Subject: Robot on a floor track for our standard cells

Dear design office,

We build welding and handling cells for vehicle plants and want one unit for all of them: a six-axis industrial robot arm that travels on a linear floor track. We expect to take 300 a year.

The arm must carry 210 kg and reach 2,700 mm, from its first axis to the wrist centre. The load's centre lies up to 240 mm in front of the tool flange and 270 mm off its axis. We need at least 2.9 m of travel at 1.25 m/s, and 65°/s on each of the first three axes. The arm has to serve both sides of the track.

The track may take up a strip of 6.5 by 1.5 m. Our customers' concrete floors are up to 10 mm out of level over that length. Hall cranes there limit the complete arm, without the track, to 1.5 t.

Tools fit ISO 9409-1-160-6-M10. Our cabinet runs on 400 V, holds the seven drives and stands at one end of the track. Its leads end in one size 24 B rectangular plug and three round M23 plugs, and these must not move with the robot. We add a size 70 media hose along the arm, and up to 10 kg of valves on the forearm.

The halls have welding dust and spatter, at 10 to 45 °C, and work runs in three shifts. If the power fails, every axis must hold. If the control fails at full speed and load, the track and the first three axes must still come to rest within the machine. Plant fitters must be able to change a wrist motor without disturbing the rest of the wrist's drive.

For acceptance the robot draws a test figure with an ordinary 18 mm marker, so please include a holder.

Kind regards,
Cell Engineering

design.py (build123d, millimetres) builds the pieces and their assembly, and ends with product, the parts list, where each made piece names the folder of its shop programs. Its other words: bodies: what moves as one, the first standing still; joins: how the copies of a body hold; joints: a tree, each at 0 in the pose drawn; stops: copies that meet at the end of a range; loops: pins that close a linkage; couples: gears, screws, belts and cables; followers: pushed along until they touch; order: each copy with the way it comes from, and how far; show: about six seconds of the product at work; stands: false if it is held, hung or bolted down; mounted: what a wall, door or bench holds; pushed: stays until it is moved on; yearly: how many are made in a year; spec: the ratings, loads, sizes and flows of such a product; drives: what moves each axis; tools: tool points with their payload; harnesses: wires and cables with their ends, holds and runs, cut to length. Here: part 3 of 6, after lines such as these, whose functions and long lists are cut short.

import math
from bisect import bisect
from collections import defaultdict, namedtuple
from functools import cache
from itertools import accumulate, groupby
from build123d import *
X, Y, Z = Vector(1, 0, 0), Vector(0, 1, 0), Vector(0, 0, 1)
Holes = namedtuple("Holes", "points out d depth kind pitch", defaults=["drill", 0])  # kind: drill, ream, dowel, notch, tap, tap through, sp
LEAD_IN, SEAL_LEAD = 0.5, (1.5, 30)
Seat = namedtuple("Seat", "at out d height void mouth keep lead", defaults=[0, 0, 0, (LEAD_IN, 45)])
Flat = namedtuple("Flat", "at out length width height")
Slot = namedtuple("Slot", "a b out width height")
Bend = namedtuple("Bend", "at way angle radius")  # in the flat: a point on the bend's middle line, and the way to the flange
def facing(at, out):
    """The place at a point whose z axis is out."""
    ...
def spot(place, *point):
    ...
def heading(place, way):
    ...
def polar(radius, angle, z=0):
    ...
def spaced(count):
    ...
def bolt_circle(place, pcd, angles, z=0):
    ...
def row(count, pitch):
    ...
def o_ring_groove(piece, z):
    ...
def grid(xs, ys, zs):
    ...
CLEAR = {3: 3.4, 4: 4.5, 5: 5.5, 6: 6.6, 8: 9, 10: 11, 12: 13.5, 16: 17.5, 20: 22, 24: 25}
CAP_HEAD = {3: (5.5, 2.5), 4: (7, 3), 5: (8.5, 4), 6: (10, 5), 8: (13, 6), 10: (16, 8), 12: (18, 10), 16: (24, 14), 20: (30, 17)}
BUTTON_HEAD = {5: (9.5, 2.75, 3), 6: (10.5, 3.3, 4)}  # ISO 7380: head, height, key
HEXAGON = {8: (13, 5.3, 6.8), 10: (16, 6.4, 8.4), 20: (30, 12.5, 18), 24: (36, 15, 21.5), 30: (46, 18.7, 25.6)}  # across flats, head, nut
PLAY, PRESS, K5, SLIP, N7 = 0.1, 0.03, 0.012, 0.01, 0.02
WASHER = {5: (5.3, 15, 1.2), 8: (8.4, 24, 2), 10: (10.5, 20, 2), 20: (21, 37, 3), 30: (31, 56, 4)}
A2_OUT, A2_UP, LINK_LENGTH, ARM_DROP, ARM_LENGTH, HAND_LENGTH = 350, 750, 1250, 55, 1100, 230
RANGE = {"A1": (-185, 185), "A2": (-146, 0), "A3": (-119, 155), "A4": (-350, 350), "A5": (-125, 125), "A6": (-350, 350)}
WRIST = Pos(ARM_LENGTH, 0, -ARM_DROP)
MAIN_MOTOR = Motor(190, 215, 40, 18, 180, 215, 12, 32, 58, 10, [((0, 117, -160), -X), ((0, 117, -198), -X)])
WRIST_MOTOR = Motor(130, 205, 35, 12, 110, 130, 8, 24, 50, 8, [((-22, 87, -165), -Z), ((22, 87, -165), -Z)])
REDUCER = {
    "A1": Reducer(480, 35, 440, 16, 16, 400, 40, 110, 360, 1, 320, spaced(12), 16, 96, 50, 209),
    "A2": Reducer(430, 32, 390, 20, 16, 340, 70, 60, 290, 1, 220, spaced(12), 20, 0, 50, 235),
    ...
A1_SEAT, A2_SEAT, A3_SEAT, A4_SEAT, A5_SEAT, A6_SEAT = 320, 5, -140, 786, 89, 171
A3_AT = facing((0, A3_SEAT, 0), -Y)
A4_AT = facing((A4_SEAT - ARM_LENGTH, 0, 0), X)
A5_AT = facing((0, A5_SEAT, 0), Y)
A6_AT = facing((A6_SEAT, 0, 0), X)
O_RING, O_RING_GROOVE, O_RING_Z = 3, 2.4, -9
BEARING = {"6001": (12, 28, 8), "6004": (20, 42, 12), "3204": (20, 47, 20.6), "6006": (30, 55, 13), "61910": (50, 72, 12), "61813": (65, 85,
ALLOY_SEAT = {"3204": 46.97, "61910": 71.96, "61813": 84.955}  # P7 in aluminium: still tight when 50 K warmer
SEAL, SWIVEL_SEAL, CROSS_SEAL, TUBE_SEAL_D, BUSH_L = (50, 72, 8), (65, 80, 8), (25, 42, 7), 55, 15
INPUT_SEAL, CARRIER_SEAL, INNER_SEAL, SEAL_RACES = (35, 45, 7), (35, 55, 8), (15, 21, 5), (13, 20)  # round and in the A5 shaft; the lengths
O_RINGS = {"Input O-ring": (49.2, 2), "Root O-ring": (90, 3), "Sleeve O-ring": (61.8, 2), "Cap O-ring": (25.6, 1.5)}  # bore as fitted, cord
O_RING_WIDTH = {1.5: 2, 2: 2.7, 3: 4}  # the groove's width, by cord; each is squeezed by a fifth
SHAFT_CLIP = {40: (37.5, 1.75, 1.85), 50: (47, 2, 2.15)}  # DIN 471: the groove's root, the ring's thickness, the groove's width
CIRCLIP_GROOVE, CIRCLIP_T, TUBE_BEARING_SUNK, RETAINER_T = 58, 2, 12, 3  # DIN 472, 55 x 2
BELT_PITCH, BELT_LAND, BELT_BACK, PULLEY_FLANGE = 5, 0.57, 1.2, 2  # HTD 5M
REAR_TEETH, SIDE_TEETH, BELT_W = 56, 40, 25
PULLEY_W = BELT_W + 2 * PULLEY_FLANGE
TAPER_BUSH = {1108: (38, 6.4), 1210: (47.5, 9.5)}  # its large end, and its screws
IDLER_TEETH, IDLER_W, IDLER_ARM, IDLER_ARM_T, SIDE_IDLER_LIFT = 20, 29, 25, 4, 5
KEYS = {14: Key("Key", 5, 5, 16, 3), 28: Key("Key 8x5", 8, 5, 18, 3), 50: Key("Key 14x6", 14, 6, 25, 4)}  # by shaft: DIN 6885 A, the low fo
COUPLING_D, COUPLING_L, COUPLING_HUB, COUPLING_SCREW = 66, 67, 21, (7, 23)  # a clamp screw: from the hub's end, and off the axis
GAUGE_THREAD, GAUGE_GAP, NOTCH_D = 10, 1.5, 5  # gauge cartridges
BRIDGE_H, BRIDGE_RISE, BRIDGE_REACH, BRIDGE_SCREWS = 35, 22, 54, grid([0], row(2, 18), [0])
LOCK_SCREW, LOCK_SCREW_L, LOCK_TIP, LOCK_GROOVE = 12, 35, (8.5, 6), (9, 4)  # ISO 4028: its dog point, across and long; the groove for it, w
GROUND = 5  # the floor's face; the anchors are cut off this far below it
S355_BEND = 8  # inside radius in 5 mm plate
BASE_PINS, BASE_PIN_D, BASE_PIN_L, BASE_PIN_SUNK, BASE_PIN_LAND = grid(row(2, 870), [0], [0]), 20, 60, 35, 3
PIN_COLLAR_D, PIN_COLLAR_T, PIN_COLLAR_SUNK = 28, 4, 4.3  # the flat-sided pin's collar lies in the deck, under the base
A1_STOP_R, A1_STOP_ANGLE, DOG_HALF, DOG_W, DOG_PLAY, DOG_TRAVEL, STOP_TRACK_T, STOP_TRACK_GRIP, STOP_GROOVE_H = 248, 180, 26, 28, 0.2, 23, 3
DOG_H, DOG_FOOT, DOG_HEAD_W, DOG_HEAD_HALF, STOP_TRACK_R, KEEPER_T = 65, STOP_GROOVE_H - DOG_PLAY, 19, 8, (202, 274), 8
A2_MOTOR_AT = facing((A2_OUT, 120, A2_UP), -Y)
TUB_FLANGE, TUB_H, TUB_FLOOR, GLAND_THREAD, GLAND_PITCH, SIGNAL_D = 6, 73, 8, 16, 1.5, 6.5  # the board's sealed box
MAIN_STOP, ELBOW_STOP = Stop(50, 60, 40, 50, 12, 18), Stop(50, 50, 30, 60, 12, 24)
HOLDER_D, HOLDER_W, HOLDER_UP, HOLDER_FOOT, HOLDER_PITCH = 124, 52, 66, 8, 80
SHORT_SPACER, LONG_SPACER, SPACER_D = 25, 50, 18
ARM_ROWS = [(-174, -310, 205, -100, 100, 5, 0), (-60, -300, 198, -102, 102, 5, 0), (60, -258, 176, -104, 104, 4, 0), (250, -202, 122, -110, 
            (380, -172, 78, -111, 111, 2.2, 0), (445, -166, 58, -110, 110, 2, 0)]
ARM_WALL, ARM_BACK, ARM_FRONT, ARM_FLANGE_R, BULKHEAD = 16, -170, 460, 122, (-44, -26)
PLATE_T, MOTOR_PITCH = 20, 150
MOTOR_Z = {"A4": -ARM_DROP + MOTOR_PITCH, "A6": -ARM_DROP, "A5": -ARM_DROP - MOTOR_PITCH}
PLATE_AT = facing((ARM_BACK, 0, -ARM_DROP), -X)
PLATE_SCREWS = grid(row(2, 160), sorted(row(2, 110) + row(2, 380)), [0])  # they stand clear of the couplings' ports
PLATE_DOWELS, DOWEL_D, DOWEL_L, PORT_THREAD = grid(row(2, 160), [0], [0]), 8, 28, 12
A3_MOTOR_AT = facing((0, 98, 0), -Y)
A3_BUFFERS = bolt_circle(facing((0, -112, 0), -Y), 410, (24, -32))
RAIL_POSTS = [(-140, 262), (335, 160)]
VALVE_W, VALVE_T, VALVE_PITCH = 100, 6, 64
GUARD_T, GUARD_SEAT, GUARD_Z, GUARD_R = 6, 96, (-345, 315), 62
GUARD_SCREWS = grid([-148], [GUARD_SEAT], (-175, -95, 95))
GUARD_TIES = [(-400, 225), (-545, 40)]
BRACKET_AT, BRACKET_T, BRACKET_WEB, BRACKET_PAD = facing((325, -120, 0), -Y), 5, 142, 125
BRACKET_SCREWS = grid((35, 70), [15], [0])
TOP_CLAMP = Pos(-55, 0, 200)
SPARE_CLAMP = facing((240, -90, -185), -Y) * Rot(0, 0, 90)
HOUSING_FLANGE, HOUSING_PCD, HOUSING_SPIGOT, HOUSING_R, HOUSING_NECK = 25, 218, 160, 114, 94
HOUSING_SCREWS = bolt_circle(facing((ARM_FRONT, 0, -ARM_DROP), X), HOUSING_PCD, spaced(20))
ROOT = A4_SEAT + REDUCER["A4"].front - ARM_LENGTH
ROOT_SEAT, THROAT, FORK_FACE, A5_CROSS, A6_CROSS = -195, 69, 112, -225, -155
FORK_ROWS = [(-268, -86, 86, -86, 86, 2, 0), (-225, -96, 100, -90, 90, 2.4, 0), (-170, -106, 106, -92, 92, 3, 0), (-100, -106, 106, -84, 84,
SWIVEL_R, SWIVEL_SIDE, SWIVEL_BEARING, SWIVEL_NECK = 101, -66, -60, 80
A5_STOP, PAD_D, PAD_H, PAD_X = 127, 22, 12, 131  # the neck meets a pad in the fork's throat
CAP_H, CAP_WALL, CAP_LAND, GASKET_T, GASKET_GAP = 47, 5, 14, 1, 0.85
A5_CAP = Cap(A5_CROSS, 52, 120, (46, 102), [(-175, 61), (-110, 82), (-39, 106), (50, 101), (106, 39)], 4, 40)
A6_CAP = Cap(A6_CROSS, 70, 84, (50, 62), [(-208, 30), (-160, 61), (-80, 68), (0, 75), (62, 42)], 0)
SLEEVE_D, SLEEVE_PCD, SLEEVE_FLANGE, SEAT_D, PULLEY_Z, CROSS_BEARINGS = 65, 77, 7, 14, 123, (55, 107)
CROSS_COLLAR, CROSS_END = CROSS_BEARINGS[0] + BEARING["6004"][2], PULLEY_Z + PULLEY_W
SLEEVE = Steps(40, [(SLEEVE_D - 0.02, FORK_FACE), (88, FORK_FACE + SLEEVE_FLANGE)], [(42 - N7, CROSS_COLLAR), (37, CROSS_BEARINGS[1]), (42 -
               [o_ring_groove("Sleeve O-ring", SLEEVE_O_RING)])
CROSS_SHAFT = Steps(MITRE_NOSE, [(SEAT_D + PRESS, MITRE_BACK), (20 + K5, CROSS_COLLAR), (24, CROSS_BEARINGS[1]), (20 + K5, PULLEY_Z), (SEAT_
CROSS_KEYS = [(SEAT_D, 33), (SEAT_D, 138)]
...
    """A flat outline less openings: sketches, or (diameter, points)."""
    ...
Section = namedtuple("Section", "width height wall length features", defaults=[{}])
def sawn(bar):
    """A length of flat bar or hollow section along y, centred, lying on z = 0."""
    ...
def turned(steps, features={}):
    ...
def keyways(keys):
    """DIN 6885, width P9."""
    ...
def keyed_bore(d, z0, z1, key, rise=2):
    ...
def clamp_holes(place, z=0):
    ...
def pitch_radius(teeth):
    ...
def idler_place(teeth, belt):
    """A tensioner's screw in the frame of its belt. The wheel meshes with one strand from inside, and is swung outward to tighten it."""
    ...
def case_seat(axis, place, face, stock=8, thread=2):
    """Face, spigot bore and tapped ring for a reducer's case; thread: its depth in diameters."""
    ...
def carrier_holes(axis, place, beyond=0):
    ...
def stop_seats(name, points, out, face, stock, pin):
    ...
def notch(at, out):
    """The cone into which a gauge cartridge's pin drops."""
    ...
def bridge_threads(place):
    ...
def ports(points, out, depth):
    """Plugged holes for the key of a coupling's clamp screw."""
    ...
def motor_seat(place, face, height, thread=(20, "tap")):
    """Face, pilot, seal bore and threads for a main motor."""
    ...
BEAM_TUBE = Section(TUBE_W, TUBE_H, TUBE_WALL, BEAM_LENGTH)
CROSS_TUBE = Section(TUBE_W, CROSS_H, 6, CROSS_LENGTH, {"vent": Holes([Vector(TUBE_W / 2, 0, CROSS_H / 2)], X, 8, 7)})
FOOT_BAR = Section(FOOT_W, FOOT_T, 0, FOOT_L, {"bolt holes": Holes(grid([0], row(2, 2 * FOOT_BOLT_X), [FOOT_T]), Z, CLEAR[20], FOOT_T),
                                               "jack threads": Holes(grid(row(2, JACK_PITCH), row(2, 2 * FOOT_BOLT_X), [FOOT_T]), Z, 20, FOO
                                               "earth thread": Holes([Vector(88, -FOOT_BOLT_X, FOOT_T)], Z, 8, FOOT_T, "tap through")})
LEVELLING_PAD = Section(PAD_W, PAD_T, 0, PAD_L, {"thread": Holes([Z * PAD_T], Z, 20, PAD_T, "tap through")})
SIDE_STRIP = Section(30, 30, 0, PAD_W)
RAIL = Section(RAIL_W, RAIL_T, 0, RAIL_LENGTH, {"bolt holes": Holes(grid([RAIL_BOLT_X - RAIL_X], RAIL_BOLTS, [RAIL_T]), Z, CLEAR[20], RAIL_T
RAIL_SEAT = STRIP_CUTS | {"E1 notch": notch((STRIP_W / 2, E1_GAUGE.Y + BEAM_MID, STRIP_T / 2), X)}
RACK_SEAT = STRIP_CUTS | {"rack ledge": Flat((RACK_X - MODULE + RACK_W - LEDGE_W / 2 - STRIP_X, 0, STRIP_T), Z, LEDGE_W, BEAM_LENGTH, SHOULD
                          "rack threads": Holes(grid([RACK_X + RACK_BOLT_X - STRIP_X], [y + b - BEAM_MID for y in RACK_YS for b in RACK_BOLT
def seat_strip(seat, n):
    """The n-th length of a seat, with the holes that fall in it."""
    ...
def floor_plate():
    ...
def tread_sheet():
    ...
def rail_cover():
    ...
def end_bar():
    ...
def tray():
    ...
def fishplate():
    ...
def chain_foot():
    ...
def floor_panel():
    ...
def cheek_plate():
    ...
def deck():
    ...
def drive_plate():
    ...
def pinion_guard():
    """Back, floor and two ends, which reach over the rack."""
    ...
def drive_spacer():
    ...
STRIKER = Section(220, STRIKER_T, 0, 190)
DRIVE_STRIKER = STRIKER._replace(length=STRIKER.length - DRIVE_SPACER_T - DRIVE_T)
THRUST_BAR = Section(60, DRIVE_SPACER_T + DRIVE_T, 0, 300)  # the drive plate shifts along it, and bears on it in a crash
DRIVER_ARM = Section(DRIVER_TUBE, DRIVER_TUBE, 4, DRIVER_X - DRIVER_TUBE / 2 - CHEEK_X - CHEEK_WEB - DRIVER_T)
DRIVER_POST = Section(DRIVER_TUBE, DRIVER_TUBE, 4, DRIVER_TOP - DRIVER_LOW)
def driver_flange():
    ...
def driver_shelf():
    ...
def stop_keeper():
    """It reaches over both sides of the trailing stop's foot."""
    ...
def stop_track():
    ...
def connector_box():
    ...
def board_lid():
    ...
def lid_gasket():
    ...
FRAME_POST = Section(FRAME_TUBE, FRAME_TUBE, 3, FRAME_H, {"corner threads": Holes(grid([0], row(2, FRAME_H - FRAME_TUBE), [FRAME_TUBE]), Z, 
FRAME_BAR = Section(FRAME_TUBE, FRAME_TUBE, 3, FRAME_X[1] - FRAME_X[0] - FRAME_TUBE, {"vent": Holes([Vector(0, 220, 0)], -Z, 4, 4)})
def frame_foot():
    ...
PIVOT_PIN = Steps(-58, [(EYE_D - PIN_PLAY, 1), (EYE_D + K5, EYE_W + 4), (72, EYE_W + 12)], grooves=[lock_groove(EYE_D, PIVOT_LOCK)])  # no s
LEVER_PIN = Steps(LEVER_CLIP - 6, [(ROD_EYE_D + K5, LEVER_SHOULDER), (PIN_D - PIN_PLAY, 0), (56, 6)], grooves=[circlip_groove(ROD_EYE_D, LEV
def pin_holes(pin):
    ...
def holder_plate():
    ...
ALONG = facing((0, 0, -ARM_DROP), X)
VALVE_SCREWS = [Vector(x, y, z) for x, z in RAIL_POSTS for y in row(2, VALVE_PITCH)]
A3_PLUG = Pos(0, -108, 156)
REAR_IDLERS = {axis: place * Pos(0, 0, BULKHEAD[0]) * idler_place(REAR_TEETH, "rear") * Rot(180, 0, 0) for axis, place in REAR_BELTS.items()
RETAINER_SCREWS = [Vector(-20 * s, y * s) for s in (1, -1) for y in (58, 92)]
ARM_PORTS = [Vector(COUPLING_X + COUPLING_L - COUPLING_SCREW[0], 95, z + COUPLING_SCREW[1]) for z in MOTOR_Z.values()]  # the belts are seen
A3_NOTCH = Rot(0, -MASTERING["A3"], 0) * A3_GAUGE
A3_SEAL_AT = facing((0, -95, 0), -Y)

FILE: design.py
ARM_CUTS = {
    "front face": Seat((ARM_FRONT, 0, -ARM_DROP), X, 270, 10, 140),
    "wrist pilot": Seat((ARM_FRONT - 8, 0, -ARM_DROP), X, HOUSING_SPIGOT, 8, 140, 8),
    "wrist threads": Holes(HOUSING_SCREWS, X, 10, 26, "tap"),
    **case_seat("A3", A3_AT, 340, 5, 3.25),
    "oil way": Slot((0, -98, 100), (0, -98, 112), -Y, 24, 10),
    "A3 seal face": Seat(spot(A3_SEAL_AT, 0, 0, SEAL[2] + 1), -Y, 90, 4),
    "A3 seal bore": Seat(A3_SEAL_AT.position, -Y, SEAL[1], SEAL[2] + 1, 0, SEAL[2] + 1),
    "A3 input bore": Seat((0, -76, 0), -Y, SEAL[0] + 8, 19),
    "A3 notch": notch(A3_NOTCH.position, heading(A3_NOTCH, Z)),
    **stop_seats("A3 stop", A3_BUFFERS, -Y, 72, 5, ELBOW_STOP),
    "bracket face": Flat(spot(BRACKET_AT, 45, 15, 0), -Y, 100, 90, 5),
    "spare clamp face": Flat(SPARE_CLAMP.position, -Y, 50, 120, 24),
    "side threads": Holes([spot(BRACKET_AT, p) for p in BRACKET_SCREWS], -Y, 8, 17, "tap"),
    "spare clamp threads": Holes(clamp_holes(SPARE_CLAMP), -Y, 8, 23, "tap"),
    **motor_seat(A3_MOTOR_AT, 290, 27, (35, "tap through")),
    "guard faces": Holes(GUARD_SCREWS, Y, SPACER_D + 2, 20, "spot"),
    "guard threads": Holes(GUARD_SCREWS, Y, 8, 17, "tap"),
    "back face": Flat(PLATE_AT.position, -X, 230, 580, 10),
    "bulkhead face": Slot((BULKHEAD[0], 0, MOTOR_Z["A5"]), (BULKHEAD[0], 0, MOTOR_Z["A4"]), -X, 100, 4),
    "tube bearing seat": Seat((BULKHEAD[0] + 12, 0, -ARM_DROP), -X, ALLOY_SEAT["61910"], 12, 0, 12),
    "tube bore": Seat((BULKHEAD[1] + 1, 0, -ARM_DROP), -X, 66, 7),
    **{f"{axis} pulley bearing seat": Seat((BULKHEAD[0] + w, 0, MOTOR_Z[axis]), -X, ALLOY_SEAT["3204"], w, 0, w) for axis in BELT_PLANE for w in BEARING["3204"][2:]},
    **{f"{axis} tail bearing seat": Seat((TAIL_END + 1, 0, MOTOR_Z[axis]), -X, BEARING["6004"][1] + SLIP, h, 0, h) for axis in BELT_PLANE for h in [TAIL_SPACER + BEARING["6004"][2] + 1]},
    **{f"{axis} end screw room": Seat((TAIL_END + 12, 0, MOTOR_Z[axis]), -X, 32, 11) for axis in BELT_PLANE},
    "retainer threads": Holes([spot(ALONG, p + Z * BULKHEAD[0]) for p in RETAINER_SCREWS], -X, 6, BULKHEAD[1] - BULKHEAD[0], "tap through"),
    "dowel holes": Holes([spot(PLATE_AT, p) for p in PLATE_DOWELS], -X, DOWEL_D, DOWEL_L / 2 + 2, "dowel"),
    "port faces": Holes(ARM_PORTS, Y, 22, 16, "spot"),
    **ports(ARM_PORTS, Y, 38),
    "tensioner threads": Holes([place.position for place in REAR_IDLERS.values()], -X, 8, BULKHEAD[1] - BULKHEAD[0], "tap through"),
    "plate threads": Holes([spot(PLATE_AT, p) for p in PLATE_SCREWS], -X, 10, 26, "tap"),
    **{f"post face {n}": Flat((x, 0, z), Z, 70, 130, 10) for n, (x, z) in enumerate(RAIL_POSTS, 1)},
    "plug face": Holes([A3_PLUG.position], Z, 26, 9, "spot"),
    "plug thread": Holes([A3_PLUG.position], Z, 16, 36, "tap through"),
    "top clamp face": Flat(TOP_CLAMP.position, Z, 110, 60, 10),
    "top threads": Holes(VALVE_SCREWS + clamp_holes(TOP_CLAMP), Z, 8, 17, "tap")}
ARM_TOOLING = {"tie rod holes": Holes([spot(ALONG, p) for p in grid(row(2, 114), row(2, 40), [BULKHEAD[0] - 3])], -X, 9, BULKHEAD[1] - BULKHEAD[0] + 3)}
ARM_SIDE_TOOLING = {"side tooling holes": Holes([Vector(x, VALVE_W / 2, z - 30) for x, z in RAIL_POSTS], Y, 11, VALVE_W)}  # they bolt it to the mill's plate


@cache
def arm_form():
    with BuildPart() as part:
        add(body(ARM_ROWS, at=Plane.XZ))
        add(spun([(0, 405), (107, 405), (ARM_FLANGE_R, 425, 6), (ARM_FLANGE_R, ARM_FRONT + 8), (0, ARM_FRONT + 8)], ALONG * Rot(0, 0, 30)))
        add(spun([(0, 0), (166, 0), (160, -A3_SEAT + 4), (0, -A3_SEAT + 4)], facing((0, 0, 0), -Y)))
        add(spun([(0, 0), (142, 0), (136, 109), (0, 109)], facing((0, 0, 0), Y)))
        for p in A3_BUFFERS:
            add(spun([(0, 0), (39, 0), (33, 4 - p.Y), (0, 4 - p.Y)], facing((p.X, 0, p.Z), -Y)))
        add(pad(76, 64, 12, 124, facing((370, 0, 15), -Y)))
        add(pad(126, 16, 7, 62, facing((378, 0, 62), -Y) * Rot(0, 0, -24)))  # a rib from the valve rail's post to the flange
        add(pad(34, 102, 12, 94, facing((SPARE_CLAMP.position.X, 0, SPARE_CLAMP.position.Z), -Y)))
        for side in (Y, -Y):
            for x, z in RAIL_POSTS:
                add(pad(40, 110, 10, 50, facing((x, 0, z - 51), side)))
            add(pad(100, 40, 8, 22, facing(TOP_CLAMP.position - Z * 16, side)))
        remove(spun([(0, 106), (120, 106), (122, 150), (0, 150)], facing((0, 0, 0), -Y)))
    return part.part


def arm_prints():
    belt_room = prism(pear(-2 * MOTOR_PITCH, 64, 64), -250, BULKHEAD[0] - 3, ALONG * Rot(0, 0, 90) * Pos(MOTOR_PITCH, 0))
    seats = [spun([(0, -50), (19, -50), (17, TAIL_END - 2), (0, TAIL_END - 2)], facing((0, 0, MOTOR_Z[axis]), X)) for axis in BELT_PLANE]
    return [united(belt_room, *seats), rod(146, 380, 560, ALONG)]


@cache
def arm_core():
    with BuildPart() as part:
        add(body(ARM_ROWS[1:-1] + [(410, -169, 68, -110, 110, 2.1, 0)], ARM_WALL, at=Plane.XZ))
        remove(block(-100, BULKHEAD[1], -150, 150, -350, 250), rod(270, 70, 130, facing((0, 0, 0), Y)))
        remove(*[spun([(0, 0), (20, 0), (14, 34, 3), (0, 34)], facing(p, -Y)) for p in ARM_CUTS["motor threads"].points if p.X > 0])
        remove(*[spun([(0, -30), (37, -30), (30, TAIL_END + 20, 8), (0, TAIL_END + 20)], facing((0, 0, MOTOR_Z[axis]), X)) for axis in BELT_PLANE])
        remove(*[spun([(0, -98), (14, -98, 6), (30, -ELBOW_STOP.socket, 10), (34, 20), (0, 20)], facing(p, -Y)) for p in A3_BUFFERS])
        remove(pad(56, 44, 10, 30, SPARE_CLAMP * Pos(42, 0, 14) * Rot(180, 0, 90), 20))  # it keeps the wall whole behind the spare clamp's milled face
        add(arm_prints()[1])
    return part.part


def make_forearm():
    return casting(arm_form(), [arm_prints()[0], arm_core()], ARM_TOOLING | ARM_SIDE_TOOLING | ARM_CUTS)


def motor_plate():
    motors = [Pos(0, y, PLATE_T) for y in row(3, MOTOR_PITCH)]
    return Sheet(pierced(oblong(200, 514, 55), (WRIST_MOTOR.pilot - 4, [m.position for m in motors])), PLATE_T, {
        **{f"motor pilot {n}": Seat(m.position - Z * PLATE_T, Z, WRIST_MOTOR.pilot, PLATE_T, WRIST_MOTOR.pilot - 4, PLATE_T) for n, m in enumerate(motors, 1)},
        "screw holes": Holes([p + Z * PLATE_T for p in PLATE_SCREWS], Z, CLEAR[10], PLATE_T),
        "dowel holes": Holes([p + Z * PLATE_T for p in PLATE_DOWELS], Z, DOWEL_D + 0.03, PLATE_T, "ream"),
        **ports([spot(m, 100, -COUPLING_SCREW[1], -PLATE_T / 2) for m in motors], X, 54),
        "motor threads": Holes([p for m in motors for p in bolt_circle(m, WRIST_MOTOR.pcd, spaced(4))], Z, WRIST_MOTOR.screw, PLATE_T, "tap through")})

def bearing_plate():
    """It keeps the three outer rings in the bulkhead."""
    idlers = [spot(ALONG.inverse(), place.position) for place in REAR_IDLERS.values()]
    return Sheet(pierced(oblong(92, 372, 40), (66, [(0, 0)]), (41, grid([0], row(2, 2 * MOTOR_PITCH), [0])), (CLEAR[6], RETAINER_SCREWS), (CLEAR[8], idlers)), RETAINER_T)


GUARD_AT = facing((0, GUARD_SEAT + LONG_SPACER + GUARD_T, 0), -Y)


def motor_guard():
    low, high = GUARD_Z[0] + 20, GUARD_Z[1] - 20
    flat = outline([(-130, -195, 10), (-130, 115, 10), (-235, 150, 30), (-255, high - 52), (-255, high + 52), (-235, high + 125, 25), (-410, high + 125, 50), (-450, high + 52), (-450, high - 52),
                    (-560, 130, 300), (-612, -90, 400), (-560, low + 75), (-600, low + 52), (-600, low - 52), (-540, low - 185, 45), (-260, low - 185, 25), (-300, low - 52), (-300, low + 52), (-235, -225, 30)])
    ties = [Vector(p) + side * offset for p, side in zip(GUARD_TIES, (Y, X)) for offset in (-9, 9)]
    return Sheet(pierced(flat, (CLEAR[8], [(p.X, p.Z) for p in GUARD_SCREWS]), (6, ties)), GUARD_T, {}, [Bend((0, low), (0, -1), 90, GUARD_R), Bend((0, high), (0, 1), 90, GUARD_R)])


VALVE_SLOPE, VALVE_LAND = 14, 32
VALVE_RUN = (RAIL_POSTS[0][1] - RAIL_POSTS[1][1]) / math.sin(math.radians(VALVE_SLOPE))
VALVE_BENDS = [Bend((VALVE_LAND, 0), (1, 0), -VALVE_SLOPE, 10), Bend((VALVE_LAND + VALVE_RUN, 0), (1, 0), VALVE_SLOPE, 10)]
VALVE_AT = Pos(RAIL_POSTS[0][0], 0, RAIL_POSTS[0][1] + LONG_SPACER)


def valve_rail():
    far = spot((VALVE_AT * fold(VALVE_BENDS, VALVE_T)).inverse(), VALVE_SCREWS[-1]).X
    return Sheet(pierced(oblong(far + 40, VALVE_W, 8, (far / 2, 0)), (CLEAR[8], grid((0, far), row(2, VALVE_PITCH), [0]))), VALVE_T, {}, VALVE_BENDS)


BRACKET_BENDS = [Bend((5, 0), (-1, 0), 90, S355_BEND), Bend((5 - BRACKET_WEB, 0), (-1, 0), 90, S355_BEND)]
BRACKET_CLAMP = Pos(-100, 88) * Rot(0, 180, 0) * Rot(0, 0, 90)  # both in the flat
BRACKET_HOLDER = Pos(-BRACKET_WEB - 62, 86) * Rot(0, 180, 35)


def hose_bracket():
    end = -BRACKET_WEB - BRACKET_PAD
    flat = outline([(85, -15, 6), (85, 60, 6), (-15, 60), (-50, 140, 10), (end, 140, 8), (end, 36, 8), (-40, 36, 10), (-15, -15)])
    threads = clamp_holes(BRACKET_CLAMP) + [spot(BRACKET_HOLDER, x, 0, 0) for x in row(2, HOLDER_PITCH)]
    return Sheet(pierced(flat, (CLEAR[8], BRACKET_SCREWS + threads)), BRACKET_T, {}, BRACKET_BENDS)


JOURNAL_THREAD = {"end thread": Holes([Z * JOURNAL_END], Z, 5, 12, "tap")}


def make_a6_shaft():
    """Too long for the lathe: ground from bar, with a lead-in only where it enters the seal"""
    (bar, shoulder), (seat, end) = LONG_SHAFT["A6"].outer
    return finished(spun([(0, SHAFT_BACK), *A6_LEAD, (bar / 2, shoulder), (seat / 2, shoulder), (seat / 2, end), (0, end)]), keyways(LONG_KEYS["A6"]))


def make_a6_journal():
    return turned(A6_JOURNAL, JOURNAL_THREAD)


# ================================================================ wrist
HOUSING_PLUG = facing((640, 0, HOUSING_R - 4 - ARM_DROP), Z)
TUBE_SEAL_X, HOUSING_CORED = ARM_FRONT - 5, (64, 178)
A4_BRIDGE = Plane((ROOT + 9, -95, 0), -X, -Y).location
A4_NOTCH = Vector(spot(A4_BRIDGE, BRIDGE_REACH, 0, 0).X, -HOUSING_R, 0)
HOUSING_CUTS = {
    "spigot end": Seat((ARM_FRONT - 6, 0, -ARM_DROP), -X, 270, 10),
    "seal bore": Seat((TUBE_SEAL_X + SEAL[2], 0, -ARM_DROP), -X, SEAL[1], SEAL[2] + 1, 0, SEAL[2] + 1),
    "spigot": Seat((ARM_FRONT, 0, -ARM_DROP), -X, 270, 6, keep=HOUSING_SPIGOT - PLAY),
    "screw holes": Holes(HOUSING_SCREWS, -X, CLEAR[10], HOUSING_FLANGE + 3),
    **case_seat("A4", WRIST * A4_AT, 260, 10, 3.25),
    "A4 notch": notch(spot(WRIST, A4_NOTCH), -Y),
    "plug face": Holes([HOUSING_PLUG.position], Z, 26, 8, "spot"),
    "plug thread": Holes([HOUSING_PLUG.position], Z, 16, 16, "tap through")}
HOUSING_GROOVE = (HOUSING_NECK + 3, ARM_FRONT + HOUSING_FLANGE, 8)  # the screws' bearing face: inner radius, x, width


def housing_form():
    return spun([(0, ARM_FRONT - 14), (ARM_FLANGE_R, ARM_FRONT - 14), (ARM_FLANGE_R, ARM_FRONT + HOUSING_FLANGE + 2), (HOUSING_NECK, ARM_FRONT + HOUSING_FLANGE + 8, 4),
                 (HOUSING_NECK, 538, 20), (HOUSING_R, 572, 30), (HOUSING_R, 680), (HOUSING_R - 2, 683), (HOUSING_R, 686), (HOUSING_R, A4_SEAT + 8), (0, A4_SEAT + 8)], ALONG)


def housing_core():
    rear, front = (d / 2 for d in HOUSING_CORED)
    return spun([(0, 380), (rear, 380), (rear, 470), (68, 470, 5), (68, 480), (80, 500), (80, 545, 20), (100, 580, 20), (100, 700, 10), (front, 722), (front, 870), (0, 870)], ALONG)


def make_wrist_housing():
    inner, x, width = HOUSING_GROOVE
    return casting(housing_form(), [housing_core(), spun([(inner, x), (140, x), (140, x + width), (inner, x + width)], ALONG)], HOUSING_CUTS)


LEFT, RIGHT = facing((0, 0, 0), Y), facing((0, 0, 0), -Y)
SLEEVES = {"A5 cross": Pos(A5_CROSS, 0, 0) * LEFT, "A6 cross": Pos(A6_CROSS, 0, 0) * RIGHT, "A6 centre": RIGHT, "A6 input": facing((0, 0, 0), X)}
SIDE_IDLERS = {axis: side * Pos(0, 0, FORK_FACE) * idler_place(SIDE_TEETH, axis) for axis, side in (("A5", LEFT), ("A6", RIGHT))}


def cap_screws(cap, z):
    return [Vector(x, s * y, z) for x, y in cap.screws for s in (-1, 1)]


def sleeve_seat(name, floor, void=0):
    place, out = SLEEVES[name], heading(SLEEVES[name], Z)
    return {f"{name} bore": Seat(spot(place, 0, 0, floor), out, SLEEVE_D, FORK_FACE - floor, void, FORK_FACE - floor, lead=(1, 30)),
            f"{name} threads": Holes(bolt_circle(place, SLEEVE_PCD, spaced(4), FORK_FACE), out, 5, 12, "tap")}


def pad_place(side):
    """A5's stop pad, as the hand sees it when they meet."""
    return facing((PAD_X, 0, -side * (SWIVEL_NECK + PAD_H)), Z * side)


def pad_seat(place):
    out = heading(place, Z)
    return {"pad pocket": Holes([place.position], out, PAD_D + 1, PAD_H + 2, "spot"), "pad thread": Holes([place.position], out, 6, 8, "tap")}


A5_PADS = [Rot(0, side * A5_STOP, 0) * pad_place(side) for side in (1, -1)]
A5_NOTCH = Vector(-68, SWIVEL_SIDE, -15)
BEARING_CAP_SCREWS = grid([0], row(2, 39), [A6_CAP_FACE])
BEARING_CAP_HOLES = {"screw holes": Holes([p + Z * RETAINER_T for p in BEARING_CAP_SCREWS], Z, CLEAR[4], RETAINER_T)}
FORK_JIG = {"cap threads": Holes([spot(SLEEVES["A6 input"], p) for p in BEARING_CAP_SCREWS], X, 4, 8, "tap")}
FORK_PLUGS = {name: facing((-211, -66, side * 67), Z * side) for name, side in (("fill", 1), ("drain", -1))}
FORK_CUTS = {
    "root face": Seat((ROOT - 2, 0, 0), -X, 260, 10),
    "A4 carrier seat": Seat((ROOT, 0, 0), -X, REDUCER["A4"].carrier, 2, 0, 2),
    "left face": Flat((-82, FORK_FACE, 0), Y, 420, 250, 8),
    "A5 case face": Seat(A5_AT.position, Y, REDUCER["A5"].od + 1, FORK_FACE - A5_SEAT, 160),
    "A5 spigot bore": Seat((0, THROAT - 2, 0), Y, REDUCER["A5"].body, A5_SEAT - THROAT + 2, 160, A5_SEAT - THROAT + 2, lead=SEAL_LEAD),
    "A5 case threads": Holes(bolt_circle(A5_AT, REDUCER["A5"].pcd, spaced(REDUCER["A5"].count)), Y, 8, A5_SEAT - THROAT, "tap through"),
    **sleeve_seat("A5 cross", 20, 50),
    "left cover threads": Holes([spot(LEFT, p) for p in cap_screws(A5_CAP, FORK_FACE)], Y, 6, 14, "tap"),
    "left tensioner thread": Holes([SIDE_IDLERS["A5"].position], Y, 8, 19, "tap"),
    "right face": Flat((-70, -FORK_FACE, 0), -Y, 340, 200, 8),
    **sleeve_seat("A6 cross", 20, 50),
    **sleeve_seat("A6 centre", THROAT - 2),
    "right cover threads": Holes([spot(RIGHT, p) for p in cap_screws(A6_CAP, FORK_FACE)], -Y, 6, 14, "tap"),
    "right tensioner thread": Holes([SIDE_IDLERS["A6"].position], -Y, 8, 19, "tap"),
    "bridge face": Flat(A4_BRIDGE.position, -Y, 44, 60, 4),
    "bridge threads": bridge_threads(A4_BRIDGE),
    "gauge thread": Holes([Vector(A5_NOTCH.X, -FORK_FACE, A5_NOTCH.Z)], -Y, GAUGE_THREAD, FORK_FACE - THROAT, "tap through"),
    "root holes": Holes(carrier_holes("A4", A4_AT), -X, CLEAR[10], 105),
    "root counterbores": Holes(carrier_holes("A4", A4_AT, ROOT_SEAT - ROOT), X, WASHER[10][1] + 1, 74, "spot"),
    "cap face": Seat((A6_CAP_FACE, 0, 0), X, 50, 6),
    "A6 bearing seat": Seat((A6_BEARING, 0, 0), X, BEARING["6001"][1] + SLIP, A6_CAP_FACE - A6_BEARING, 0, A6_CAP_FACE - A6_BEARING),
    "A6 shaft way": Holes([Vector(A6_BEARING, 0, 0)], X, 23, 5),
    **{f"{name} plug face": Holes([place.position], heading(place, Z), 22, 20, "spot") for name, place in FORK_PLUGS.items()},
    **{f"{name} plug thread": Holes([place.position], heading(place, Z), PORT_THREAD, 24, "tap through") for name, place in FORK_PLUGS.items()}}


@cache
def fork_form():
    scoop = prism(outline([(-106, 0), (-107, 32), (-178, 130), (200, 130), (200, -130), (-178, -130), (-107, -32)]), -100, 100, RIGHT)
    with BuildPart() as throat:
        add(prism(drafted(THROAT, 3), -200, 200, SLEEVES["A6 input"]))
        add(scoop, mode=Mode.INTERSECT)
    with BuildPart() as part:
        add(tapered([(y, pear(A5_CAP.x, A5_CAP.small + 1, A5_CAP.large + more)) for y, more in ((30, -7), (74, -7), (94, 1), (125, 1))], LEFT))  # drawn in where the swivel body's neck passes
        add(prism(pear(A6_CAP.x, A6_CAP.small + 1, A6_CAP.large + 1), 30, 125, RIGHT))
        add(body(FORK_ROWS))
        add(prism(drafted(FORK_FACE + 5.5, -3), -300, 200, SLEEVES["A6 input"]), mode=Mode.INTERSECT)
        add(spun([(0, ROOT - 9), (97, ROOT - 9), (97, ROOT + 22, 8), (80, ROOT + 45), (0, ROOT + 45)], SLEEVES["A6 input"]))
        remove(throat.part)
        for end in RANGE["A5"]:  # room for the swivel body's nose
            remove(tapered([(x, pear(-140, r + 12, r)) for x, r in ((104, 66), (111, 84), (138, 84), (143, 96), (270, 96))], Rot(0, 90 + 1.01 * end, 0) * Rot(0, 0, 180 * (end < 0))))
    return part.part


@cache
def fork_cores():
    with BuildPart() as part:
        add(prism(outline([(-262, -45, 16), (-190, -45, 30), (-121, -26, 20), (-121, 26, 20), (-190, 45, 30), (-262, 45, 16)]), -84, 84, RIGHT))
        add(spun([(0, -265), (66, -265), (102, -205), (102, -110), (0, -110)], SLEEVES["A6 input"] * Rot(0, 0, 90)), mode=Mode.INTERSECT)
        add(spun([(0, -350), (36, -350), (36, -240), (0, -240)], SLEEVES["A6 input"] * Rot(0, 0, 90)))
        add([rod(57, 0, 170, SLEEVES[name]) for name in ("A5 cross", "A6 cross")])
        remove(spun([(0, A6_BEARING - 4), (18, A6_BEARING - 4), (21, -118), (0, -118)], SLEEVES["A6 input"]))
    return [part.part, rod(REDUCER["A5"].body - 8, 30, 170, LEFT)]


def make_wrist_fork():
    pads = {f"{name} {n}": cut for n, place in enumerate(A5_PADS, 1) for name, cut in pad_seat(place).items()}
    return casting(fork_form(), fork_cores(), FORK_CUTS | pads | FORK_JIG)


SWIVEL_PLUG, FLUSH_PLUG = facing((1 - SWIVEL_R, -14, 0), -X), (24, 1.5, 12)  # DIN 906: thread, pitch, length
RING_AT, RING_SCREWS = facing((0, SWIVEL_BEARING, 0), -Y), bolt_circle(Pos(), 98, spaced(4))
SWIVEL_SEAL_AT = facing((0, SWIVEL_BEARING + BEARING["61813"][2] + 0.5, 0), Y)
A6_BRIDGE = Plane((A6_SEAT - 12, 89, 0), X, Y).location
A6_NOTCH = Vector(TOOL_RIM / 2, 0, spot(A6_BRIDGE, BRIDGE_REACH, 0, 0).X)
SWIVEL_CUTS = {
    **case_seat("A6", A6_AT, 200, 7, 2.25),
    "sleeve face": Seat((FORK_FACE, 0, 0), X, 96, 16, 50),
    **sleeve_seat("A6 input", 16, 50),
    "A5 case recess": Seat(spot(A5_AT, 0, 0, 3 - REDUCER["A5"].back), Y, REDUCER["A5"].body + 4, 32),
    "A5 carrier seat": Seat(spot(A5_AT, 0, 0, -REDUCER["A5"].back), Y, REDUCER["A5"].carrier, 3, 0, 3),
    "A5 carrier threads": Holes(carrier_holes("A5", A5_AT), Y, 12, 25, "tap"),
    "bridge face": Flat(A6_BRIDGE.position, Y, 50, 70, 4),
    "bridge threads": bridge_threads(A6_BRIDGE),
    "side face": Seat((0, SWIVEL_SIDE, 0), -Y, 164, 12, 50),
    "bearing face": Seat(RING_AT.position, -Y, 112, SWIVEL_BEARING - SWIVEL_SIDE, 50),
    "bearing seat": Seat(spot(RING_AT, 0, 0, -10), -Y, ALLOY_SEAT["61813"], 10, 50, 10),
    "seal bore": Seat(spot(SWIVEL_SEAL_AT, 0, 0, SWIVEL_SEAL[2]), -Y, SWIVEL_SEAL[1], SWIVEL_SEAL[2] + 0.5, 50, SWIVEL_SEAL[2] + 0.5),
    "sleeve way": Seat((0, -36, 0), -Y, 74, 6, 50),
    "ring threads": Holes([spot(RING_AT, p) for p in RING_SCREWS], -Y, 5, 11, "tap")}


SWIVEL_JIG = {"A5 notch": notch(A5_NOTCH, -Y), "plug thread": Holes([spot(SWIVEL_PLUG, Z)], -X, FLUSH_PLUG[0], 30, "tap through", FLUSH_PLUG[1])}


def bearing_ring():
    return Sheet(pierced(Circle(55, mode=Mode.PRIVATE), (79, [(0, 0)]), (CLEAR[5], RING_SCREWS)), RETAINER_T)


def swivel_form():
    with BuildPart() as part:
        add(spun([(0, -82), (SWIVEL_R - 3, -62, 24), (SWIVEL_R, 0, 300), (SWIVEL_R - 3, 62, 3), (0, 78)], LEFT))
        add(spun([(0, 40), (60, 40), (64, 115), (SWIVEL_NECK, 119, 5), (SWIVEL_NECK, 144), (92, 149), (92, A6_SEAT + 7), (0, A6_SEAT + 7)], SLEEVES["A6 input"]))
    return part.part


def swivel_core():
    with BuildPart() as part:
        add(spun([(0, -130), (30, -130), (30, -38), (76, -38, 14), (76, 8, 14), (50, 8, 6), (36, 33, 6), (0, 33)], LEFT * Rot(0, 0, 180)))
        add(spun([(0, 20), (28, 20), (28, 116), (44, 116), (44, 125), (66, 125), (66, 230), (0, 230)], SLEEVES["A6 input"] * Rot(0, 0, 90)))
    return part.part


def make_swivel_body():
    return casting(swivel_form(), [swivel_core()], SWIVEL_CUTS | SWIVEL_JIG)


def cap_shape(cap, small, large, rim, top, draft, shed):
    with BuildPart() as part:
        if shed:
            less = lambda z: (z + 3) * math.tan(math.radians(draft))
            add(tapered([(z, pear(cap.x, small - less(z), large - less(z) - more)) for z, more in ((-3, 0), (rim, 0), (top, shed))]))
        else:
            extrude(Pos(0, 0, -3) * pear(cap.x, small, large), top + 3, Z, taper=draft)
    return part.part


def cap_core(cap):
    with BuildPart() as hollow:
        add(cap_shape(cap, *cap.room, CAP_LAND + 9, CAP_H - CAP_WALL, 4, 0.7 * cap.shed))
        fillet(hollow.edges().group_by(Axis.Z)[-1], 8)
        for p in cap_screws(cap, 0)[:cap.bosses]:
            remove(rod(24, -3, CAP_H, Pos(p)))
        add(tapered([(-3, pear(cap.x, *cap.room)), (-28, pear(cap.x, *[r - 2 for r in cap.room]))]))
    return hollow.part


def cap_form(cap):
    with BuildPart() as part:
        add(cap_shape(cap, cap.small, cap.large, CAP_LAND + 2, CAP_H, 3, cap.shed))
        fillet(part.edges().group_by(Axis.Z)[-1], 14)
    return part.part


def cap_cuts(cap):
    return {"joint face": Flat(((cap.x - cap.small + cap.large) / 2, 0, 0), -Z, cap.large + cap.small - cap.x + 20, 2 * cap.large + 20, 3),
            **{f"screw recess {n}": Slot(p, p + Vector(max(p.X, 0) + min(p.X - cap.x, 0), p.Y).normalized() * 14, Z, 14, CAP_H - CAP_LAND + 1) for n, p in enumerate(cap_screws(cap, CAP_LAND), 1)},
            "screw holes": Holes(cap_screws(cap, CAP_LAND), Z, CLEAR[6], CAP_LAND)}


def gasket(cap):
    opening = pierced(pear(cap.x, cap.room[0], cap.room[1] + 2), *[(20, [p]) for p in cap_screws(cap, 0)[:cap.bosses]])
    return Sheet(pierced(pear(cap.x, cap.small, cap.large), opening, (CLEAR[6], cap_screws(cap, 0))), GASKET_T)


SLEEVE_HOLES = {"screw holes": Holes(bolt_circle(Pos(), SLEEVE_PCD, spaced(4), FORK_FACE + SLEEVE_FLANGE), Z, CLEAR[5], SLEEVE_FLANGE)}
FLANGE_HOLES = {"carrier holes": Holes(bolt_circle(Pos(), REDUCER["A6"].out_pcd, REDUCER["A6"].out_angles, FLANGE_RECESS), Z, CLEAR[10], FLANGE_RECESS - FLANGE_BACK),
                "A6 notch": notch(A6_NOTCH, X),
                "tool threads": Holes(TOOL_SCREWS, Z, 10, 16, "tap"),
                "pin hole": Holes([polar(80, 0, HAND_LENGTH)], Z, 10, HAND_LENGTH - TOOL_FLANGE.start, "ream")}
BRIDGE_FOOT = Pos(-28, 0)
GAUGE_BRIDGE = Section(80, BRIDGE_H, 0, 36, {"step": Flat((18, 0, BRIDGE_RISE), -Z, 70, 60, BRIDGE_RISE),
                                             "screw holes": Holes([spot(BRIDGE_FOOT, p + Z * BRIDGE_H) for p in BRIDGE_SCREWS], Z, CLEAR[6], BRIDGE_H),
                                             "gauge thread": Holes([spot(BRIDGE_FOOT, BRIDGE_REACH, 0, BRIDGE_H)], Z, GAUGE_THREAD, BRIDGE_H - BRIDGE_RISE, "tap through")})
PEN_BAR = Section(PEN_BAR_W, PEN_BAR_T, 0, 184, {"screw holes": Holes(grid([0], row(2, 160), [PEN_BAR_T]), Z, CLEAR[10], PEN_BAR_T),
                                                 "set screw thread": Holes([Vector(PEN_BAR_W / 2, 0, PEN_BAR_T / 2)], X, 5, (PEN_BAR_W - PEN_D) / 2 + 1, "tap through"),
                                                 "pen bore": Holes([Z * PEN_BAR_T], Z, PEN_D, PEN_BAR_T, "ream")})


# ================================================================ pieces from stock, sheet and bar
def make_floor_plate():
    return folded(floor_plate())


def make_levelling_pad():
    return sawn(LEVELLING_PAD)


def make_foot_bar():
    return sawn(FOOT_BAR)


def make_beam_tube():
    return sawn(BEAM_TUBE)


def make_cross_tube():
    return sawn(CROSS_TUBE)


def make_tread_sheet():
    return folded(tread_sheet())


def make_rack_seat(n):
    return sawn(seat_strip(RACK_SEAT, n))


def make_rail_seat(n):
    return sawn(seat_strip(RAIL_SEAT, n))


def make_rail():
    return sawn(RAIL)


def make_rail_cover():
    return folded(rail_cover())


def make_end_bar():
    return folded(end_bar())


def make_tray():
    return folded(tray())


def make_chain_foot():
    return folded(chain_foot())


def make_floor_panel():
    return folded(floor_panel())


def make_deck():
    return folded(deck())


def make_striker():
    return sawn(STRIKER)


def make_drive_spacer():
    return folded(drive_spacer())


def make_drive_plate():
    return folded(drive_plate())


def make_driver_flange():
    return folded(driver_flange())


def make_driver_arm():
    return sawn(DRIVER_ARM)


def make_driver_post():
    return sawn(DRIVER_POST)


def make_driver_shelf():
    return folded(driver_shelf())


def make_connector_box():
    return folded(connector_box())


def make_board_lid():
    return folded(board_lid())


def make_frame_post():
    return sawn(FRAME_POST)


def make_frame_bar():
    return sawn(FRAME_BAR)


def make_frame_foot():
    return folded(frame_foot())


def make_pivot_pin():
    return turned(PIVOT_PIN, pin_holes(PIVOT_PIN))


def make_lever_pin():
    return turned(LEVER_PIN, pin_holes(LEVER_PIN))


def make_holder_plate():
    return folded(holder_plate())


def make_motor_plate():
    return folded(motor_plate())


def make_motor_guard():
    return folded(motor_guard())


def make_valve_rail():
    return folded(valve_rail())


def make_hose_bracket():
    return folded(hose_bracket())


def make_a4_shaft():
    return turned(LONG_SHAFT["A4"], keyways(LONG_KEYS["A4"]))


def make_a5_shaft():
    return turned(LONG_SHAFT["A5"], keyways(LONG_KEYS["A5"]))


def make_a4_pulley_shaft():
    return turned(PULLEY_SHAFT["A4"], TAIL_THREAD)


def make_a5_pulley_shaft():
    return turned(PULLEY_SHAFT["A5"], TAIL_THREAD)


def make_bearing_sleeve():
    return turned(SLEEVE, SLEEVE_HOLES)


def make_cross_shaft():
    return turned(CROSS_SHAFT, keyways(CROSS_KEYS))


def make_a5_belt_cover():
    return casting(cap_form(A5_CAP), [cap_core(A5_CAP)], cap_cuts(A5_CAP))


def make_a6_belt_cover():
    return casting(cap_form(A6_CAP), [cap_core(A6_CAP)], cap_cuts(A6_CAP))


def make_a5_gasket():
    return folded(gasket(A5_CAP))


def make_a6_gasket():
    return folded(gasket(A6_CAP))


def make_tool_flange():
    return turned(TOOL_FLANGE, FLANGE_HOLES)


def make_pen_bar():
    return sawn(PEN_BAR)


def make_pinion_guard():
    return folded(pinion_guard())


def make_fishplate():
    return folded(fishplate())


def make_side_strip():
    return sawn(SIDE_STRIP)


def make_drive_striker():
    return sawn(DRIVE_STRIKER)


def make_thrust_bar():
    return sawn(THRUST_BAR)


def make_cheek_plate():
    return folded(cheek_plate())


def make_stop_track():
    return folded(stop_track())


def make_trailing_stop():
    return united(*[prism(arc_slot(A1_STOP_R, half, width), 0, top) for half, width, top in ((DOG_HALF, DOG_W, DOG_FOOT), (DOG_HEAD_HALF, DOG_HEAD_W, DOG_H))])


def make_stop_keeper():
    return folded(stop_keeper())


def make_lid_gasket():
    return folded(lid_gasket())


def make_bearing_plate():
    return folded(bearing_plate())


def make_bearing_ring():
    return folded(bearing_ring())


def make_bearing_cap():
    return turned(BEARING_CAP, BEARING_CAP_HOLES)


def make_gauge_bridge():
    return sawn(GAUGE_BRIDGE)


# ================================================================ bought parts
def hexagon(across):
    return outline([tuple(polar(across / math.sqrt(3), a))[:2] for a in spaced(6)])


def ring(bore, outside, z0, z1):
    return spun([(bore / 2, z0), (outside / 2, z0), (outside / 2, z1), (bore / 2, z1)])


def united(*shapes, less=()):
    with BuildPart() as part:
        add(list(shapes))
        if less:
            remove(*less)
    return part.part


def make_cap_screw(d, length):
    head, key = CAP_HEAD[d]
    shape = spun([(0, -length), (d / 2 - 0.6, -length), (d / 2, 0.6 - length), (d / 2, 0), (head / 2, 0), (head / 2, 0.9 * d), (head / 2 - 0.1 * d, d), (0, d)])
    return united(shape, less=[prism(hexagon(key), 0.45 * d, d)])


def make_button_screw(d, length):
    head, height, key = BUTTON_HEAD[d]
    dome = [(head / 2, 0), (head / 2, 0.5), (0.4 * head, 0.7 * height, 3), (0.42 * d, height), (0, height)]
    return united(spun([(0, -length), (d / 2, -length), (d / 2, 0), *dome]), less=[prism(hexagon(key), height / 4, d)])

def make_washer(d):
    bore, outside, t = WASHER[d]
    return ring(bore, outside, 0, t)


def make_circlip():
    eyes = [Pos(polar(25, a)) for a in (-17, 17)]
    return united(ring(48, CIRCLIP_GROOVE, 0, CIRCLIP_T), *[rod(7, 0, CIRCLIP_T, eye) for eye in eyes], less=[block(0, 30, -4, 4, 0, CIRCLIP_T), *[rod(2.5, 0, CIRCLIP_T, eye) for eye in eyes]])


def make_gauge_cartridge(length):
    """Its sprung pin stands back until the probe, screwed on in place of the cap, presses it out."""
    return united(spun([(0, 0), (2, 2), (2, 4), (GAUGE_THREAD / 2, 4), (GAUGE_THREAD / 2, length), (6.5, length), (6.5, length + 18, 2), (0, length + 18)]), prism(hexagon(14), length, length + 6))


def make_cable_gland():
    return united(rod(GLAND_THREAD, -7, 24), prism(hexagon(20), 0, 4), prism(hexagon(20), 10, 20), less=[rod(SIGNAL_D, -7, 24), rod(10, -7, 12)])


def make_bolt(d, length):
    return united(rod(d, -length, 0), prism(hexagon(HEXAGON[d][0]), 0, HEXAGON[d][1]))


def make_nut(d):
    return united(prism(hexagon(HEXAGON[d][0]), 0, HEXAGON[d][2]), less=[rod(d, 0, d)])


def make_anchor(d, grip):
    """Stud, washer and nut."""
    return united(rod(d, -grip - GROUND, 2 * d), rod(2 * d, 0, d / 5), prism(hexagon(1.5 * d), d / 5, d))


def make_tray_anchor(grip):
    return united(rod(8, -grip - GROUND, 1), prism(hexagon(HEXAGON[8][0]), 0, HEXAGON[8][1]))


def make_key(k):
    with BuildPart() as key:
        with BuildSketch():
            SlotOverall(k.length, k.width)
        extrude(amount=k.height)
        chamfer(key.faces().sort_by(Axis.Z)[0].edges() + key.faces().sort_by(Axis.Z)[-1].edges(), 0.3)
    return key.part


def make_lock_screw():
    """Its point stands on z = 0."""
    r, (tip, length) = LOCK_SCREW / 2, LOCK_TIP
    shape = spun([(0, 0), (tip / 2, 0), (tip / 2, length), (r, length + 1), (r, LOCK_SCREW_L), (0, LOCK_SCREW_L)])
    return united(shape, less=[prism(hexagon(r), LOCK_SCREW_L - 8, LOCK_SCREW_L)])


def make_shaft_circlip(d):
    root, t, _ = SHAFT_CLIP[d]
    eyes = [Pos(polar(root / 2 + 3.4, a)) for a in (168, 192)]
    return united(ring(root, root + d / 5, 0, t), *[rod(6.4, 0, t, eye) for eye in eyes], less=[block(-d, 0, -2, 2, 0, t), *[rod(2.5, 0, t, eye) for eye in eyes]])


def make_shaft_seal(d, outside, w):
    """DIN 3760 A. The air side lies on z = 0; the lip is drawn as it sits on the shaft."""
    r, h = d / 2, (outside - d) / 2
    case = [(0.93, 0), (1, 0.1), (1, 0.9), (0.93, 1), (0.76, 1), (0.72, 0.95), (0.72, 0.28)]
    lip = [(0.3, 0.28), (0.25, 0.42), (0.3, 0.56), (0.3, 0.76), (0.36, 0.8), (0.36, 0.88), (0.3, 0.95), (0.23, 0.95), (0, 0.72), (0.205, 0.28), (0.22, 0)]
    return spun([*[(r + a * h, b * w) for a, b in case], *[(r + a * w, b * w) for a, b in lip]])


def make_set_screw(d, length):
    return spun([(0, -length), (d / 2 - 0.6, -length), (d / 2, 0.6 - length), (d / 2, 0), (0, 0)])


def make_dowel(d, length):
    return spun([(0, 0), (0.4 * d, 0), (d / 2, d / 10), (d / 2, length - d / 10), (0.4 * d, length), (0, length)])


def make_flat_sided_pin():
    """A round shank that is pressed in up to a collar, and a head that is ground to a rhombus between two lands."""
    r, half, lead, neck = BASE_PIN_D / 2, BASE_PIN_LAND / 2, BASE_PIN_D / 10, BASE_PIN_SUNK - PIN_COLLAR_SUNK
    edge = math.sqrt(r * r - half * half)
    flank = outline([(half, r), (half, edge), (0.7 * r, 0), (half, -edge), (half, -r), (r + 1, -r), (r + 1, r)])
    with BuildPart() as part:
        add(spun([(0, 0), (r - lead, 0), (r + PRESS / 2, lead), (r + PRESS / 2, neck), (r, neck), (r, BASE_PIN_L - lead), (r - lead, BASE_PIN_L), (0, BASE_PIN_L)]))
        remove(*[prism(flank, neck, BASE_PIN_L, Rot(0, 0, a)) for a in (0, 180)])
        add(rod(PIN_COLLAR_D, neck, neck + PIN_COLLAR_T))
    return part.part


def make_race(size, inner):
    bore, outside, width = BEARING[size]
    r, gap = (bore + outside) / 4, -0.02 if inner else 0.02
    track = [(r + gap + lift, width * f) for lift, f in ((0, 0), (0, 0.3), (1.5, 0.4), (1.5, 0.6), (0, 0.7), (0, 1))]
    edge = (bore if inner else outside) / 2
    return spun([(edge, 0), *track, (edge, width)])


def octagon(square, corner):
    h = square / 2
    return outline([(s * u, t * v) for s, t in ((1, 1), (-1, 1), (-1, -1), (1, -1)) for u, v in ((h, h - corner), (h - corner, h))[::s * t]])


SOCKET_REACH = 34


def make_motor_stator(m):
    corners, end = bolt_circle(Pos(), m.pcd, spaced(4)), -m.length - m.cap
    with BuildPart() as part:
        add(prism(octagon(m.square, m.square / 24), -m.flange, 0))
        add(rod(m.pilot - 0.12, 0, 4))
        add(prism(octagon(m.square - 4, m.square / 6), -m.length, -m.flange))
        add(prism(octagon(m.square, m.square / 6), -m.length, -0.72 * m.length))
        add(tapered([(-m.length, octagon(m.square - 12, m.square / 4)), (end, octagon(m.square - 26, m.square / 4))]))
        add(rod(m.square / 6, end - 10, end))
        remove(*[prism(oblong(60, 60, 9, tuple(p + p.normalized() * (40 - 1.2 * m.screw))[:2]), end, -m.flange) for p in corners])
        machine({"screw holes": Holes(corners, Z, CLEAR[m.screw], m.flange)})
        for at, out in m.sockets:
            add(block(at[0] - 15, at[0] + 15, m.square / 2 - 3, at[1] + 15, at[2] - 15, at[2] + 15))
            add(rod(24, 0, SOCKET_REACH, facing(at, out)))
        remove(rod(m.shaft + PLAY, -m.length, 5), rod(m.square / 2 + 1, -0.65 * m.length - PLAY, -30 + PLAY))
    return part.part


def make_motor_rotor(m):
    return united(rod(m.shaft - 0.02, 1 - m.length, m.shaft_length), rod(m.square / 2, -0.65 * m.length, -30), block(0, m.shaft / 2 + 3, -m.key / 2, m.key / 2, 10, m.shaft_length - 6))


def carrier_span(r):
    """The carrier's ends, and the middle of its main bearing."""
    return -r.back + (0 if r.through else 9), r.front, r.flange / 2


def make_reducer_case(axis):
    r = REDUCER[axis]
    start, end, middle = carrier_span(r)
    low, high, barrel = -r.back + 4 * (r.side < 0), r.front - 4, (r.body - r.play) / 2
    with BuildPart() as part:
        add(spun([(0, low), (barrel - 1, low), (barrel, low + 1), (barrel, 0), (r.od / 2, 0), (r.od / 2, r.flange), (barrel, r.flange), (barrel, high), (0, high)]))
        remove(rod(r.carrier + PLAY, start - 1, end), rod(r.carrier + 10 + PLAY, middle - 5 - PLAY, middle + 5 + PLAY), rod(r.shaft + PLAY, low, high))
        remove(ring(r.body - 2 * O_RING_GROOVE, r.body, O_RING_Z - 2, O_RING_Z + 2))
        machine({"screw holes": Holes(bolt_circle(Pos(), r.pcd, spaced(r.count), r.flange), Z, CLEAR[r.screw], r.flange)})
    return part.part


def carrier_threads(axis):
    r = REDUCER[axis]
    if axis == "A1":
        return [Holes(bolt_circle(Pos(), MAIN_MOTOR.pcd, spaced(4), r.front), Z, MAIN_MOTOR.screw, 24, "tap")]
    return [] if r.through else [Holes(carrier_holes(axis, Pos()), Z, r.out_screw, 2 * r.out_screw, "tap")]


def make_reducer_carrier(axis):
    r = REDUCER[axis]
    start, end, middle = carrier_span(r)
    with BuildPart() as part:
        add([rod(r.carrier - r.play, start, end), rod(r.carrier + 10, middle - 5, middle + 5)])
        room = INPUT_FRONT - A4_SEAT + 1 if axis == "A4" else end - 15 * (not r.through)
        remove(rod(r.shaft + PLAY, start + 8 * bool(r.through), room), rod(r.shaft + 12 + PLAY, -5 - PLAY, 5 + PLAY))
        machine(dict(enumerate(carrier_threads(axis))))
        if r.through:
            seats, out = carrier_holes(axis, Pos(), -r.through), Z * -r.side
            machine({"holes": Holes(seats, out, CLEAR[r.out_screw], r.through), "counterbores": Holes(seats, out, CAP_HEAD[r.out_screw][0] + 2, 60, "spot")})
        if axis == "A1":
            remove(rod(MAIN_MOTOR.pilot, end - 5, end))
        if axis == "A4":
            clip = end - TUBE_BEARING_SUNK
            remove(rod(BEARING["6006"][1] + SLIP, clip - BEARING["6006"][2], end), rod(48, start, end), rod(CIRCLIP_GROOVE, clip, clip + CIRCLIP_T + 0.05))
            bore, cord = O_RINGS["Root O-ring"]
            remove(ring(bore, bore + 2 * O_RING_WIDTH[cord], end - O_RING_GROOVE, end))
    return part.part


def make_reducer_input(axis):
    r, m = REDUCER[axis], MAIN_MOTOR
    face = {"A2": A2_SEAT - A2_MOTOR_AT.position.Y, "A3": A3_SEAT - A3_MOTOR_AT.position.Y}.get(axis)
    with BuildPart() as part:
        add(rod(r.shaft + 12, -5, 5))
        if axis == "A1":
            add(rod(r.shaft, -20, r.front - 6))
            keyed_bore(m.shaft, r.front - m.shaft_length - 2, r.front, m.key, 3)
        elif face:
            land, big = -r.back - 22, r.shaft / 2
            waist = [(big, face + 68), (15, face + 78), (15, land - 20), (big, land)] * (axis == "A3")  # A3's passes over the wrist's shafts
            add(spun([(0, face + 6), (big - 1.5, face + 6), (big, face + 10), *waist, (big, r.front - 20), (0, r.front - 20)]))
            keyed_bore(m.shaft, face, face + m.shaft_length + 2, m.key, 3)
        elif axis == "A4":
            front, (root, *flanks) = INPUT_FRONT - A4_SEAT, o_ring_groove("Input O-ring", INPUT_O_RING - A4_SEAT)
            add(rod(r.shaft, -r.back, front))
            remove(rod(38, -r.back, front), rod(50, -r.back, A4_END - A4_SEAT + 1), rod(INPUT_SEAL[1], front - INPUT_SEAL[2], front), rod(root + 2 * O_RINGS["Input O-ring"][1], *flanks))
            keyed_bore(50, -r.back, INPUT_KEYWAY_END - A4_SEAT, KEYS[50].width)
        elif axis == "A5":
            start, end, k = PULLEY_Z - A5_SEAT, CROSS_END - A5_SEAT, KEYS[SEAT_D]
            add([rod(r.shaft, -20, start), rod(SEAT_D - SLIP, start, end), block(0, SEAT_D / 2 + k.height - k.depth, -k.width / 2, k.width / 2, start + 2, end - 2)])
        else:
            add(rod(r.shaft, -r.back, r.front - 20))
            keyed_bore(SEAT_D + 2 * SLIP, -r.back, CROSS_END - A6_SEAT + 1, KEYS[SEAT_D].width)
    return part.part


def make_o_ring(bore, cord):
    with BuildPart() as part:
        Torus((bore + cord) / 2, cord / 2)
    return part.part


def make_case_o_ring(axis):
    return make_o_ring(REDUCER[axis].body - 2 * O_RING_GROOVE, O_RING)


def toothed(teeth):
    r = pitch_radius(teeth) - BELT_LAND
    with BuildSketch() as sketch:
        Circle(r)
        with PolarLocations(r - 0.5, teeth):
            Circle(1.65, mode=Mode.SUBTRACT)
    return sketch.sketch


def make_pulley(teeth, bore, flanged=False, bush=0, key=0):
    """Only the driving pulley has flanges: the belt slides on over the driven one."""
    with BuildPart() as part:
        extrude(toothed(teeth), PULLEY_W)
        if flanged:
            add([rod(2 * (pitch_radius(teeth) - BELT_LAND) + 8, z, z + 1.2) for z in (0, PULLEY_W - 1.2)])
        if key:
            keyed_bore(bore, 0, PULLEY_W, key)
        else:
            remove(rod(bore, 0, PULLEY_W))
        if bush:
            d, screw = TAPER_BUSH[bush]
            remove(ring(d - 1, d, 0, 2), block(2 - d / 2, 0, -0.75, 0.75, 0, PULLEY_W), *[rod(screw, 0, 6, Pos(polar(d / 2, a))) for a in (0, 90, 270)])
        else:
            remove(rod(CLIP_RECESS[0], 0, CLIP_RECESS[1]))
    return part.part


IDLER_WHEEL = Pos(-IDLER_ARM, 0, IDLER_ARM_T + 0.5)


def make_idler_arm():
    return united(prism(pear(-IDLER_ARM, 10, 10), 0, IDLER_ARM_T), rod(10, -1, IDLER_W, IDLER_WHEEL), rod(18, 4, IDLER_W - 4, IDLER_WHEEL), less=[rod(CLEAR[8], 0, IDLER_ARM_T)])


def make_idler_wheel():
    return united(prism(toothed(IDLER_TEETH), 0, IDLER_W), less=[rod(10 + PLAY, 0, IDLER_W), rod(18 + PLAY, 4 - PLAY, IDLER_W - 4 + PLAY)])
